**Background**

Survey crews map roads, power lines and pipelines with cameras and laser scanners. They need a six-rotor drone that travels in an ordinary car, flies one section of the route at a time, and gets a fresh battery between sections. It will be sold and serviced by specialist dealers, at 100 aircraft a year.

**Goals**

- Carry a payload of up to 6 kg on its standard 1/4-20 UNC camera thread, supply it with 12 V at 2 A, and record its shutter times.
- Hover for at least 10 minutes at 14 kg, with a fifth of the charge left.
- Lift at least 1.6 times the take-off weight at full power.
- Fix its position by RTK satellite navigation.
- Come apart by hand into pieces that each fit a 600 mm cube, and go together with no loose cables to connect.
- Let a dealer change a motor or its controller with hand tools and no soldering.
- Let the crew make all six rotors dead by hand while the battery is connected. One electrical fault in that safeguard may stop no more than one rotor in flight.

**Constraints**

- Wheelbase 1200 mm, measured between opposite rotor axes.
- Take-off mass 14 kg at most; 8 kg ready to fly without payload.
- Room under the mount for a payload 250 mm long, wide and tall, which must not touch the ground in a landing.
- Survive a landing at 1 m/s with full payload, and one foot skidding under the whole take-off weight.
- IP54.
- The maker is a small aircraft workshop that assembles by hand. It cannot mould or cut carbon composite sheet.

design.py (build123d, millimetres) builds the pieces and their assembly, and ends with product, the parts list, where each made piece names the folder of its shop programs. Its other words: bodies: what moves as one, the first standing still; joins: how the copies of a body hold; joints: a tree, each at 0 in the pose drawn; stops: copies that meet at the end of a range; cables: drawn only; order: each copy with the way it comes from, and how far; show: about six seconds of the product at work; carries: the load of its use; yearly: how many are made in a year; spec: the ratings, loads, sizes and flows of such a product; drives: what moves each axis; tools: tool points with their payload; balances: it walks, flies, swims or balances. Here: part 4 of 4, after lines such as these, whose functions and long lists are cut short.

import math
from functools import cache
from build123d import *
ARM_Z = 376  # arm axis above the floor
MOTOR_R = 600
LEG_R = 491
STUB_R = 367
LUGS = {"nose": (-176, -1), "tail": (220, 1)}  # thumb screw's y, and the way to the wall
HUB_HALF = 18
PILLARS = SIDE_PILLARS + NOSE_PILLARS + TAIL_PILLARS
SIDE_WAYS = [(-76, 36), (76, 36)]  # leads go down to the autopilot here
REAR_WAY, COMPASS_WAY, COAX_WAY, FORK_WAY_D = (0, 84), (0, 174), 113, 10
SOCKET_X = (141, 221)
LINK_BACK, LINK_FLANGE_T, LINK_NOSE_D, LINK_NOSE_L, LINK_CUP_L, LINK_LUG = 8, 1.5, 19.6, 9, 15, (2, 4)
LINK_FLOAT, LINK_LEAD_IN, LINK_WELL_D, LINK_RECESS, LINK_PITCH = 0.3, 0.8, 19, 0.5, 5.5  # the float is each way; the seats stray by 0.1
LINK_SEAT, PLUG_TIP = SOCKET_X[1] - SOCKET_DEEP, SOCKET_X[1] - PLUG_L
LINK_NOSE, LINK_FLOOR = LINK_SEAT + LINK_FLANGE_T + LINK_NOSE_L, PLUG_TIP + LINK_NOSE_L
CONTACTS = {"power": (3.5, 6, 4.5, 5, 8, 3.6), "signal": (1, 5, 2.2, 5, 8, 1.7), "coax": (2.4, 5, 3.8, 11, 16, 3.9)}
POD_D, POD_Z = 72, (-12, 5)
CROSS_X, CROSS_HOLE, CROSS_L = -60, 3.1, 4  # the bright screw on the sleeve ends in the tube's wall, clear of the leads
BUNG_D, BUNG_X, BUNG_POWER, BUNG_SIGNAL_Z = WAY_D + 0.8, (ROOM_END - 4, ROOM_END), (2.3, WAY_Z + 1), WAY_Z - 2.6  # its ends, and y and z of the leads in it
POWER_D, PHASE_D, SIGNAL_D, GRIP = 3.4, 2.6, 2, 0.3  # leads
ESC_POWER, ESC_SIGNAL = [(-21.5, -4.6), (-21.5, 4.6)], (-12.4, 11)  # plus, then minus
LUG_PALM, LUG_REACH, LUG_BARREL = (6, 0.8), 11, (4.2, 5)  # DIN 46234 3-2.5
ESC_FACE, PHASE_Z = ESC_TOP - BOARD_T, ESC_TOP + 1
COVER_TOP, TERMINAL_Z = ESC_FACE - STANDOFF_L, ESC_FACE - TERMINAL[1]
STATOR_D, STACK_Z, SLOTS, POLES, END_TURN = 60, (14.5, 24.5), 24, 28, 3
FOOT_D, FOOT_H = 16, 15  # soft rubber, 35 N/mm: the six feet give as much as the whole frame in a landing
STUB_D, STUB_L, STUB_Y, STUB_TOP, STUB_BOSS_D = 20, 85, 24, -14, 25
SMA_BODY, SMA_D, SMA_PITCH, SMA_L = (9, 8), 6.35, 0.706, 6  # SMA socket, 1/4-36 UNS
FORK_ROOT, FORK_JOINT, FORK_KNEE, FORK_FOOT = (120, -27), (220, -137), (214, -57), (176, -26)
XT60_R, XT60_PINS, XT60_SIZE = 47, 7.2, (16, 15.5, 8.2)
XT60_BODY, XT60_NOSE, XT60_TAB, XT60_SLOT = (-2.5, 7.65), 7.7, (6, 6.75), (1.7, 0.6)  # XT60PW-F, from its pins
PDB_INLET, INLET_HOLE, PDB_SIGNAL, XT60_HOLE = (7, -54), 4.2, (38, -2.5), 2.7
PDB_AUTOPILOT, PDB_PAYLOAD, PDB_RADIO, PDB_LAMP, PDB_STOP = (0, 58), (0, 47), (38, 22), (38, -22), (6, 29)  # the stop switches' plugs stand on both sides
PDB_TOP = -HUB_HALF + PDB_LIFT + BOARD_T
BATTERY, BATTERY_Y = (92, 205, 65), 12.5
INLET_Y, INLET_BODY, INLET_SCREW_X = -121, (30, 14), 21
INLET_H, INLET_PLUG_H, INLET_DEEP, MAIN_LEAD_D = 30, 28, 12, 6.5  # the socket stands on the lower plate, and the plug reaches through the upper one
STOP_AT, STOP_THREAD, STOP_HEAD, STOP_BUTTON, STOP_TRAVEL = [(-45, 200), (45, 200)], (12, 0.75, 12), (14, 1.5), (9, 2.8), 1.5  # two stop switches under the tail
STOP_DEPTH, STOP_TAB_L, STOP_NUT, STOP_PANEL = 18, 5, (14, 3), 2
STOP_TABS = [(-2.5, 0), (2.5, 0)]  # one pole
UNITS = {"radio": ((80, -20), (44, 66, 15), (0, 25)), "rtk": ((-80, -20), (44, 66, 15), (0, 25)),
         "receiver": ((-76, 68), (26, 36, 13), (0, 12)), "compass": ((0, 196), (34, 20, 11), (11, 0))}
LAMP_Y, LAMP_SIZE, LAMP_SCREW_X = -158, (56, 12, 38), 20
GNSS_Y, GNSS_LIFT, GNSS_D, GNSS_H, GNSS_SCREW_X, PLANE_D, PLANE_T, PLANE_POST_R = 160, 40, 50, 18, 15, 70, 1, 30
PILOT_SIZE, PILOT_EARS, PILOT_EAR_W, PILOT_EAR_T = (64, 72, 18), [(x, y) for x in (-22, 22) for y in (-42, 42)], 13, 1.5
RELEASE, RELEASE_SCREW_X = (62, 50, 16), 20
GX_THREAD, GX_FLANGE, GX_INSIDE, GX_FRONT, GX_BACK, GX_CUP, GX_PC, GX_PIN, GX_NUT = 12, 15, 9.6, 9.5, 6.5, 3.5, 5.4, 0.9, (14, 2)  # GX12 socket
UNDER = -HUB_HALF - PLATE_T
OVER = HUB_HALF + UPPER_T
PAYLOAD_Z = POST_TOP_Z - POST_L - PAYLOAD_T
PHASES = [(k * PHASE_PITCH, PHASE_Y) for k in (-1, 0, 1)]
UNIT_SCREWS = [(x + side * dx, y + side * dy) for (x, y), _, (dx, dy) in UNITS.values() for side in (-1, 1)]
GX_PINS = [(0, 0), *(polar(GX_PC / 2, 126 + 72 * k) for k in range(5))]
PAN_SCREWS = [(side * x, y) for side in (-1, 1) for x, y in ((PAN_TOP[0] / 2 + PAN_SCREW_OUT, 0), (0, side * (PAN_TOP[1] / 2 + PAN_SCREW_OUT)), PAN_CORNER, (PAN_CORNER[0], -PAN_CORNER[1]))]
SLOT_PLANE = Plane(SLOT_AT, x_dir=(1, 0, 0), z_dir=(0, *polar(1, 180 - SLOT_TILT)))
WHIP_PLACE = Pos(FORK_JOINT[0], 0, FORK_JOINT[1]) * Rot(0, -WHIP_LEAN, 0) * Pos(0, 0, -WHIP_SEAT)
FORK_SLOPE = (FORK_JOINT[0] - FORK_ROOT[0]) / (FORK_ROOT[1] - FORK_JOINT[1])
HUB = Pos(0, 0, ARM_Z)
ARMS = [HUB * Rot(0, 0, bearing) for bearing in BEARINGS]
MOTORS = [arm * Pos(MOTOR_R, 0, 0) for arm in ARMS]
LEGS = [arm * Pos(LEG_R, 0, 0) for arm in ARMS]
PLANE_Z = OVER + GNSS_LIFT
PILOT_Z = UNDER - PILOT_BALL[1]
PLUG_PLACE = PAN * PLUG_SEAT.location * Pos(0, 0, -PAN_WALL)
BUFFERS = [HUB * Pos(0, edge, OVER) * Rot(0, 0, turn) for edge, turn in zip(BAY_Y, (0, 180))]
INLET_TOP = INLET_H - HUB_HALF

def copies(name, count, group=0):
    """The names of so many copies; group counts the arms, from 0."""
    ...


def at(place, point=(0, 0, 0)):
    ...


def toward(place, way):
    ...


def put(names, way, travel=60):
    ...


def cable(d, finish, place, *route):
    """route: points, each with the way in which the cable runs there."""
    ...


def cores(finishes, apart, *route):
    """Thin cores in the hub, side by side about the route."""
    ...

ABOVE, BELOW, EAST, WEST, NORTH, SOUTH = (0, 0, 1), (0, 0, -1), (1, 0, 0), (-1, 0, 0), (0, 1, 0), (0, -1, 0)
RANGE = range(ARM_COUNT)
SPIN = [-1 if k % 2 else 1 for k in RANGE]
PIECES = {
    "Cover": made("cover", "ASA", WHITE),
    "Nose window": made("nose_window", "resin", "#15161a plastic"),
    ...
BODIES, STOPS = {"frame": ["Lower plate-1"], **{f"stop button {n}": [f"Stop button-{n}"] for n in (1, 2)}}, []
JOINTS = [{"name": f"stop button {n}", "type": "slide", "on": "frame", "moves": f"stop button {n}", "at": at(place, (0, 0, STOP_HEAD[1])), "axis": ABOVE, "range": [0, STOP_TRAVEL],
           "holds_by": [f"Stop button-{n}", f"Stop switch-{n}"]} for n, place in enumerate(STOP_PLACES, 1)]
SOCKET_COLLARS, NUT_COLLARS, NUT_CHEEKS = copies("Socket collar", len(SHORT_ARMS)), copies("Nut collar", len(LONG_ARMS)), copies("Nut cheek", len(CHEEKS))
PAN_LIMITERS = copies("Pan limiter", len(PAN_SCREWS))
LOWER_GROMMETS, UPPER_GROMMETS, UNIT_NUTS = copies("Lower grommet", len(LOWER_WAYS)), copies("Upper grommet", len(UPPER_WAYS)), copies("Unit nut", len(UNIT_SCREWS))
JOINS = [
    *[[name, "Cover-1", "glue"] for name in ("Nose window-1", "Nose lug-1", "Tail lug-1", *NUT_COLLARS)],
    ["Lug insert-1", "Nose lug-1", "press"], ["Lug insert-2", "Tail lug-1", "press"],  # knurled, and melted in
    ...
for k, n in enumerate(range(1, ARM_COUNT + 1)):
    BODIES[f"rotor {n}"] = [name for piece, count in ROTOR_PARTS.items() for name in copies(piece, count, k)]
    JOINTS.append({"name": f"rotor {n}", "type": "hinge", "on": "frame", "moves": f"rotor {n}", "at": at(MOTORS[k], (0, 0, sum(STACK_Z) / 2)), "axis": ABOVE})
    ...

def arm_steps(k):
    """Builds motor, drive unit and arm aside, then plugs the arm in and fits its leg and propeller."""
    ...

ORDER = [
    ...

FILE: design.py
    # Every lead is plugged into the board now, while it lies open; arms, battery and payload plug in elsewhere
    put("Battery tray-1", ABOVE), put(copies("Tray screw", 4), ABOVE), put("Battery pad-1", ABOVE),
    *[{"group": f"buffer {n}", "steps": [{"put": [f"Battery buffer-{n}"]}, put(f"Buffer pad-{n}", toward(place, NORTH))]} for n, place in enumerate(BUFFERS, 1)],
    {"group": "deck", "steps": [
        {"put": ["Upper plate-1"]}, put(UNIT_NUTS, BELOW), put(UPPER_GROMMETS, ABOVE), put(copies("Aerial post", 3), ABOVE), put(copies("Aerial post screw", 3), BELOW),
        put("@buffer 1", ABOVE), put("@buffer 2", ABOVE), put(copies("Hub pillar", len(PILLARS)), BELOW), put(copies("Pillar screw", 4) + copies("Buffer screw", 4), ABOVE)]},
    put("@deck", ABOVE, 100), put(copies("Upper socket screw", 24), ABOVE), put(copies("Pillar screw", 4 + len(PILLARS))[4:], BELOW),
    put(["Data radio-1", "RTK receiver-1", "Control receiver-1", "Compass-1"], ABOVE), put(copies("Unit screw", len(UNIT_SCREWS)), ABOVE),
    {"group": "satellite", "steps": [{"put": ["Ground plane-1"]}, put("Satellite aerial-1", ABOVE), put(copies("Satellite aerial screw", 2), BELOW)]},
    put("@satellite", ABOVE), put(copies("Ground plane screw", 3), ABOVE),
    {"group": "belly", "steps": [
        {"put": ["Belly pan-1"]}, put(["Payload socket-1", "Payload socket insert-1", "Payload socket pins-1"], toward(PLUG_PLACE, BELOW), 40),
        put("Payload socket nut-1", toward(PLUG_PLACE, ABOVE)), put(PAN_LIMITERS, BELOW), put("Pan gasket-1", ABOVE)]},
    put("@belly", BELOW, 200), put(copies("Pan screw", len(PAN_SCREWS)), BELOW),
    {"group": "payload", "steps": [{"put": ["Payload plate-1"]}, put("Quick release-1", BELOW), put(copies("Release screw", 2), ABOVE)]},
    put("@payload", BELOW, 200), put(copies("Payload plate screw", 4), BELOW),
    *[step for k in RANGE for step in arm_steps(k)],
    {"put": SOCKET_COLLARS, "in_place": "opened"},  # each is slit with a knife, closed round its arm and taped; drawn whole
    put(copies("Stub aerial", 2), BELOW),
    {"group": "fork", "steps": [{"put": ["Aerial fork-1"]}, *[put(name, toward(WHIP_PLACE, BELOW)) for name in ("Aerial socket-3", "Video aerial-1")]]},
    put("@fork", BELOW), put(copies("Fork screw", 4), BELOW),
    put("Battery-1", ABOVE, 100), {"put": copies("Battery strap", 2), "in_place": "threaded"}, put("Battery plug-1", ABOVE),
    *[{"group": f"{end} lug", "steps": [{"put": [f"{end.title()} lug-1"]}, put(f"Lug insert-{n}", ABOVE)]} for n, end in enumerate(LUGS, 1)],
    {"group": "cover", "steps": [{"put": ["Cover-1"]}, put("Nose window-1", list(-SLOT_PLANE.z_dir), 30), put("@nose lug", NORTH, 30), put("@tail lug", SOUTH, 30),
                                 put(NUT_COLLARS, BELOW, 50)]},
    put("@cover", ABOVE, 130), put(copies("Thumb screw", 2), BELOW),
]

# Electrics
# 25.2 V: battery (22 Ah, with its own protection and fuse) > two 8 AWG leads > anti-spark plug > shunt on the distribution board; 80 A in hover at 14 kg, 215 A peak.
#   Six 60 A fuses > XT60 sockets > two 14 AWG leads > contacts in each arm's root > lugs > speed controller > three bullet contacts > stator. A shorted arm blows only its own fuse.
#   Each controller makes its own 12 V and 3.3 V from that supply, cuts every pulse at 49 A through its shunt, holds 45 A and 4900 rpm at most, and backs off when its thermistor is hot.
#   The position lamp is on it.
# 5 V, 2 A, twice: fused converters on the distribution board > supply pair and ribbon > autopilot > RTK receiver, control receiver and compass.
#   One also feeds the status lamp, which shines while the battery is plugged in.
# 12 V, 3 A: fused converter on the distribution board > data radio (0.5 A) and payload socket (2 A).
# Throttle: autopilot > ribbon > distribution board > a three-core lead through each arm's connector. The controllers sense the rotors by back EMF and brake them electrically.
# Payload: shutter and shutter time go to the autopilot, which passes the time to the RTK receiver; video goes to the radio.
# Stop: 25.2 V, 1 mA > two separate feeds, each with its own plug and latching switch under the tail > two diodes and a resistor for each arm > third core of its throttle lead >
#   a transistor in its controller's gate supply. Either switch alone keeps all six running, and a core that is shorted or open stops only its own rotor. With both buttons out no
#   bridge can switch, whatever the autopilot does, and the position lamps are dark; they are pressed after the cover is shut, and released before that is opened.
# Plugs of one size on the distribution board have one pin-out: 2 pins for the status lamp, 3 for a throttle, 4 for 12 V, 5 for a stop switch, which uses the outer two, 14 for the autopilot.
# Signal leads have keyed plugs, coaxial leads MMCX plugs at the radios and the satellite aerial an SMA plug; these, and the cores that fan out to the signal contacts, are not drawn
RED, DARK, SIGNAL, COAX = "red rubber", "black rubber", "grey rubber", "#b08d57 plastic"
PLUG_END, PLUG_Z, BARREL_Z = XT60_R + XT60_BODY[1] + XT60_SIZE[0], PDB_TOP + XT60_SIZE[2] / 2, TERMINAL_Z - LUG_BARREL[0] / 2 - 0.1
HEADER_TOP, OVER_PLUGS, LINK_ENDS = PDB_TOP + 4, PDB_TOP + XT60_SIZE[2] + 2.2, (LINK_SEAT, PLUG_TIP + LINK_CUP_L)
POWER_ENDS, COAX_ENDS = ((LINK_NOSE - LINK_RECESS - CONTACTS[kind][4], LINK_FLOOR + CONTACTS[kind][3]) for kind in ("power", "coax"))
DECK_RUN, PILOT_RUN, PILOT_SIDE, PILOT_REAR = OVER + 9, PILOT_Z - 9, PILOT_SIZE[0] / 2, PILOT_SIZE[1] / 2
RADIO_REAR, RADIO_SIDE = UNITS["radio"][0][1] + UNITS["radio"][1][1] / 2, UNITS["radio"][0][0] + UNITS["radio"][1][0] / 2
RECEIVER_FRONT, COMPASS_FRONT = (UNITS[name][0][1] - UNITS[name][1][1] / 2 for name in ("receiver", "compass"))


def to_autopilot(side, place, start, end, aside=0):
    """From a unit's face at y = start, so far aside, down through a place in the side way, to the autopilot's flank at y = end."""
    x, y = (middle + off for middle, off in zip(SIDE_WAYS[side > 0], place))
    return [((x + aside, start, DECK_RUN), NORTH if start < y else SOUTH), ((x, y, OVER), BELOW), ((x, y, UNDER - 3), BELOW),
            ((x - side * 18, (2 * y + end) / 3, PILOT_RUN), (-side, -0.4, 0)), ((side * PILOT_SIDE, end, PILOT_RUN), (-side, 0, 0))]


def payload_pin(k, way):
    """The solder cup of one of the payload socket's pins."""
    return at(PLUG_PLACE, (*GX_PINS[k], -GX_BACK - GX_CUP)), toward(PLUG_PLACE, way)


def by_rear_way(behind, z):
    """Down through the rear way, so far behind its middle, to the autopilot's back at that height."""
    y = REAR_WAY[1] + behind
    return [((0, y, -HUB_HALF), BELOW), ((0, y, UNDER - 3), BELOW), ((0, 66, z), SOUTH), ((0, PILOT_REAR, z), SOUTH)]


CABLES = []
for arm, motor in zip(ARMS, MOTORS):
    for (x, y), side, colour in zip(ESC_POWER, (1, -1), (RED, DARK)):  # the pair makes half a twist in the tube
        CABLES += [cable(POWER_D, colour, arm, ((PLUG_END, side * XT60_PINS / 2, PLUG_Z), EAST), *[((r, side * LINK_PITCH, 0), EAST) for r in (SOCKET_X[0], POWER_ENDS[0])]),
                   cable(POWER_D, colour, arm, ((POWER_ENDS[1], side * LINK_PITCH, 0), EAST), ((STUB_R, side * 4, -4), EAST), ((LEG_R - 40, 0, side * 3 - 1), (1, -side * 0.06, 0)),
                         *[((MOTOR_R + end, -side * BUNG_POWER[0], BUNG_POWER[1]), EAST) for end in (CROSS_X, *BUNG_X)], ((MOTOR_R + x - LUG_REACH, y, BARREL_Z), EAST))]
    CABLES += [cable(SIGNAL_D, SIGNAL, arm, ((*PDB_SIGNAL, HEADER_TOP), (0.6, 0, 0.8)), ((XT60_R + 2, -1, OVER_PLUGS), EAST), ((PLUG_END, 0, OVER_PLUGS), EAST),
                     *[((r, 0, -LINK_PITCH), EAST) for r in (SOCKET_X[0], LINK_ENDS[0])]),
               cable(SIGNAL_D, SIGNAL, arm, ((LINK_ENDS[1], 0, -LINK_PITCH), EAST), ((STUB_R, 0, -8), EAST), *[((MOTOR_R + end, 0, BUNG_SIGNAL_Z), EAST) for end in (CROSS_X, *BUNG_X)],
                     ((MOTOR_R + ESC_POWER[0][0], 0, BUNG_SIGNAL_Z - 1), (1, 0.1, 0)), ((MOTOR_R + ESC_SIGNAL[0], ESC_SIGNAL[1], ESC_FACE - 4), (0.2, 0.8, 0.6)))]
    CABLES += [cable(PHASE_D, DARK, motor, ((x, y, STACK_Z[0] - END_TURN), BELOW), ((x, y, PHASE_Z + CONTACTS["power"][3]), BELOW)) for x, y in PHASES]
for side, colour in ((-1, RED), (1, DARK)):  # the battery's leads loop wide, so that the plug can be pulled
    x, flank, top, lead_z = side * PDB_INLET[0], side * BATTERY[0] / 2, INLET_TOP + INLET_PLUG_H, PDB_TOP + MAIN_LEAD_D / 2
    CABLES += [cable(MAIN_LEAD_D, colour, HUB, ((flank, INLET_Y + 50, top + 16), (side, 0, 0)), ((flank + side * 24, INLET_Y + 26, top + 17), SOUTH),
                     ((flank, INLET_Y + 1, top + 19), (-side, -0.1, 0.1)), ((x + side * 21, INLET_Y, top + 20), (-side, 0, 0)), ((x, INLET_Y, top), BELOW)),
               cable(MAIN_LEAD_D, colour, HUB, *[((x, y, lead_z), NORTH) for y in (INLET_Y + INLET_BODY[1] / 2, PDB_INLET[1])])]
CABLES += [
    *[cable(2.5, SIGNAL, HUB, *to_autopilot(side, (0, -1), RADIO_REAR, 22)) for side in (-1, 1)],  # data of the RTK receiver and the radio
    cable(2, DARK, HUB, *to_autopilot(-1, (-2.7, -2), RADIO_REAR, 16, aside=-10)),  # RTK supply
    *cores((RED, DARK, SIGNAL), (1.7, 0, 1.7), *to_autopilot(-1, (0, 2.8), RECEIVER_FRONT, 28)),  # control receiver
    *cores((RED, DARK, SIGNAL), (1.7, 0, 0), ((0, COMPASS_FRONT, DECK_RUN - 2), SOUTH), ((*COMPASS_WAY, HUB_HALF), BELOW), ((0, 154, -2), SOUTH), ((0, 102, -3), SOUTH),
           *by_rear_way(3, PILOT_RUN - 3)),  # compass
    cable(3, SIGNAL, HUB, ((*PDB_AUTOPILOT, HEADER_TOP), (0, 1, 0.2)), ((0, 70, HEADER_TOP + 1), NORTH), *by_rear_way(-2.2, PILOT_RUN + 3)),  # ribbon
    *cores((RED, DARK), (1.7, 0, 0), ((*PDB_AUTOPILOT, HEADER_TOP), (0, 0.8, 0.6)), ((0, 70, HEADER_TOP + 3.6), NORTH), *by_rear_way(0.6, PILOT_RUN)),  # autopilot supply
    cable(2.5, DARK, HUB, ((*PDB_PAYLOAD, HEADER_TOP), (0, 0.8, 0.6)), ((3.1, 60, OVER_PLUGS - 2), NORTH), ((3.1, 70, OVER_PLUGS - 2), NORTH), ((3.1, REAR_WAY[1], -HUB_HALF), BELOW),
          ((3.1, REAR_WAY[1], UNDER - 2), BELOW), ((6, 74, UNDER - 11), (0.4, -0.9, -0.2)), ((12, 65, UNDER - 13), EAST), payload_pin(2, ABOVE)),  # payload supply
    cable(2, SIGNAL, HUB, ((12, PILOT_REAR, PILOT_RUN + 2), NORTH), ((16, 58, PILOT_RUN + 4), (0.2, 1, 0.1)), payload_pin(0, ABOVE)),  # shutter
    cable(1.8, COAX, HUB, payload_pin(4, BELOW), ((32, 60, PILOT_RUN + 6), (0.6, -0.8, 0)), ((52, 37, PILOT_RUN + 7), (0.9, -0.4, 0)), ((66, 36, PILOT_RUN + 8), (1, 0.2, 0.2)),
          *[((SIDE_WAYS[1][0] + 1, SIDE_WAYS[1][1] + 2.8, z), ABOVE) for z in (UNDER - 3, OVER)], ((SIDE_WAYS[1][0] + 12, RADIO_REAR, DECK_RUN + 2), SOUTH)),  # video
    cable(2.5, DARK, HUB, ((*PDB_RADIO, HEADER_TOP), (0.8, 0.6, 0.1)), ((60, 35, HEADER_TOP + 1), (1, 0.3, 0)), *[((SIDE_WAYS[1][0] - 3, SIDE_WAYS[1][1] + 1, z), ABOVE) for z in (6, OVER)],
          ((SIDE_WAYS[1][0] - 11, RADIO_REAR, DECK_RUN + 2), SOUTH)),  # radio supply
    *cores((RED, DARK), (1.7, 0, 0), ((22, LAMP_Y + LAMP_SIZE[1] / 2, HEADER_TOP), NORTH), ((22, INLET_Y, HEADER_TOP + 1), NORTH), ((15, -80, OVER_PLUGS), NORTH),
           ((31, -41, OVER_PLUGS), (0.5, 0.9, 0)), ((*PDB_LAMP, HEADER_TOP), (0.2, 0.8, -0.5))),  # status lamp
    *[cable(1.4, RED, HUB, ((side * (PDB_STOP[0] + 2.5 * lane), PDB_STOP[1], HEADER_TOP), (0, 0.8, 0.6)), *[((side * (9 + 0.8 * lane), y, OVER_PLUGS - 1.5), NORTH) for y in (50, 110)],
            ((x_stop - side * (5 - 0.8 * lane), y_stop - 12, 12), (side * 0.4, 1, 0)), ((x_stop + side * x_tab, y_stop, UNDER + STOP_DEPTH + STOP_TAB_L), BELOW))
      for side, (x_stop, y_stop) in zip((-1, 1), STOP_AT) for lane, (x_tab, _) in zip((-1, 1), STOP_TABS)],  # stop switches
    cable(1.8, COAX, HUB, ((0, GNSS_Y, PLANE_Z + PLANE_T), BELOW), ((-24, 146, DECK_RUN), (-0.8, -0.6, 0)), ((-58, 100, DECK_RUN), SOUTH), ((-59, 45, DECK_RUN), SOUTH),
          ((-63, RADIO_REAR, DECK_RUN), SOUTH)),  # satellite aerial
    cable(1.8, COAX, HUB, ((RADIO_SIDE, 6, DECK_RUN), EAST), ((COAX_WAY - 1, 2, HUB_HALF), BELOW), ((FORK_ROOT[0] - 9, 0, -HUB_HALF + 4), (0.2, 0, -1)),
          ((FORK_ROOT[0], 0, FORK_ROOT[1]), (FORK_SLOPE, 0, -1)), ((FORK_JOINT[0] - 6 * FORK_SLOPE, 0, FORK_JOINT[1] + 6), (FORK_SLOPE, 0, -1)),
          (at(WHIP_PLACE, (0, 0, SMA_BODY[1])), toward(WHIP_PLACE, BELOW))),  # video aerial
]
for side, feed in ((1, [((RADIO_SIDE, -6, DECK_RUN), EAST)]), (-1, [((-89, 72, DECK_RUN), WEST), ((-108, 50, DECK_RUN), SOUTH), ((-COAX_WAY, 10, DECK_RUN), SOUTH)])):  # stub aerials
    CABLES += [cable(1.8, COAX, HUB, *feed, ((side * COAX_WAY, -2, HUB_HALF - 1), BELOW), *[((side * r, 0, z), (side, 0, 0)) for r, z in ((SOCKET_X[0] - 10, 4), (COAX_ENDS[0], 0))]),
               cable(1.8, COAX, HUB, *[((side * r, 0, z), (side, 0, 0)) for r, z in ((COAX_ENDS[1], 0), (STUB_R - 11, 1))], ((side * STUB_R, 11, 0), NORTH),
                     ((side * STUB_R, 17.5, 0), NORTH), ((side * STUB_R, STUB_Y, STUB_TOP + SMA_BODY[1]), BELOW))]


def spun(turns):
    return {f"rotor {k + 1}": SPIN[k] * 360 * turns for k in RANGE}


def folded(angle):
    return {f"blade {k + 1}{side}": way * angle for k in RANGE for side, way in (("a", 1), ("b", -1))}


product = {
    "name": "Six-rotor survey drone, 1200 mm",
    "yearly": 100,
    "pieces": PIECES,
    "bodies": BODIES,
    "joins": JOINS,
    "joints": JOINTS,
    "stops": STOPS,
    # Direct drive, 0.032 N m/A: 0.8 N m at a steady 26 A, 1.4 N m at the controller's 45 A.
    # A propeller takes 0.6 N m at 3570 rpm in hover at 14 kg, and 1.15 N m at 4900 rpm, where it lifts 43 N.
    "drives": [{"joint": f"rotor {k + 1}", "by": [f"Stator-{k + 1}", f"Magnet ring-{k + 1}"], "rated": 0.8, "peak": 1.4, "speed": 4900 * 6} for k in RANGE],
    "tools": [{"on": "Quick release-1", "at": at(HUB, (0, 0, PAYLOAD_Z - RELEASE[2])), "payload_kg": 6}],
    "carries": [{"on": ["Quick release-1"], "newtons": 60}],
    "balances": True,
    "cables": CABLES,
    "order": ORDER,
    "show": [{"move": folded(85), "seconds": 0.8}, {"move": {f"stop button {n}": STOP_TRAVEL for n in (1, 2)}, "seconds": 0.2}, {"light": True, "seconds": 0.3},
             {"move": {**folded(0), **spun(1)}, "seconds": 1.5}, {"move": spun(4), "seconds": 1.4, "steady": True}, {"move": spun(12), "seconds": 2.4, "steady": True}],
    "spec": {"grams": 8000, "volts": 25.2, "ip": 54, "mates": [["Quick release-1", "1/4-20"]],  # 14 kg at take-off less 6 kg of payload
             "loads": [*[{"on": f"Motor seat-{k + 1}", "newtons": 45, "way": ABOVE, "at": at(MOTORS[k], (0, 0, POD_Z[1]))} for k in (0, 1)],
                       {"on": "Leg-1", "newtons": 82, "way": NORTH, "at": at(LEGS[0], (0, 0, FOOT_H - ARM_Z))},  # one foot skids under the whole take-off weight
                       {"on": "Leg-2", "newtons": 230, "way": ABOVE, "at": at(LEGS[1], (0, 0, FOOT_H - ARM_Z))},  # its share of a landing at 1 m/s
                       {"on": "Quick release-1", "newtons": 700, "way": BELOW, "at": at(HUB, (0, 0, PAYLOAD_Z - RELEASE[2]))}]},  # 6 kg in that landing
}
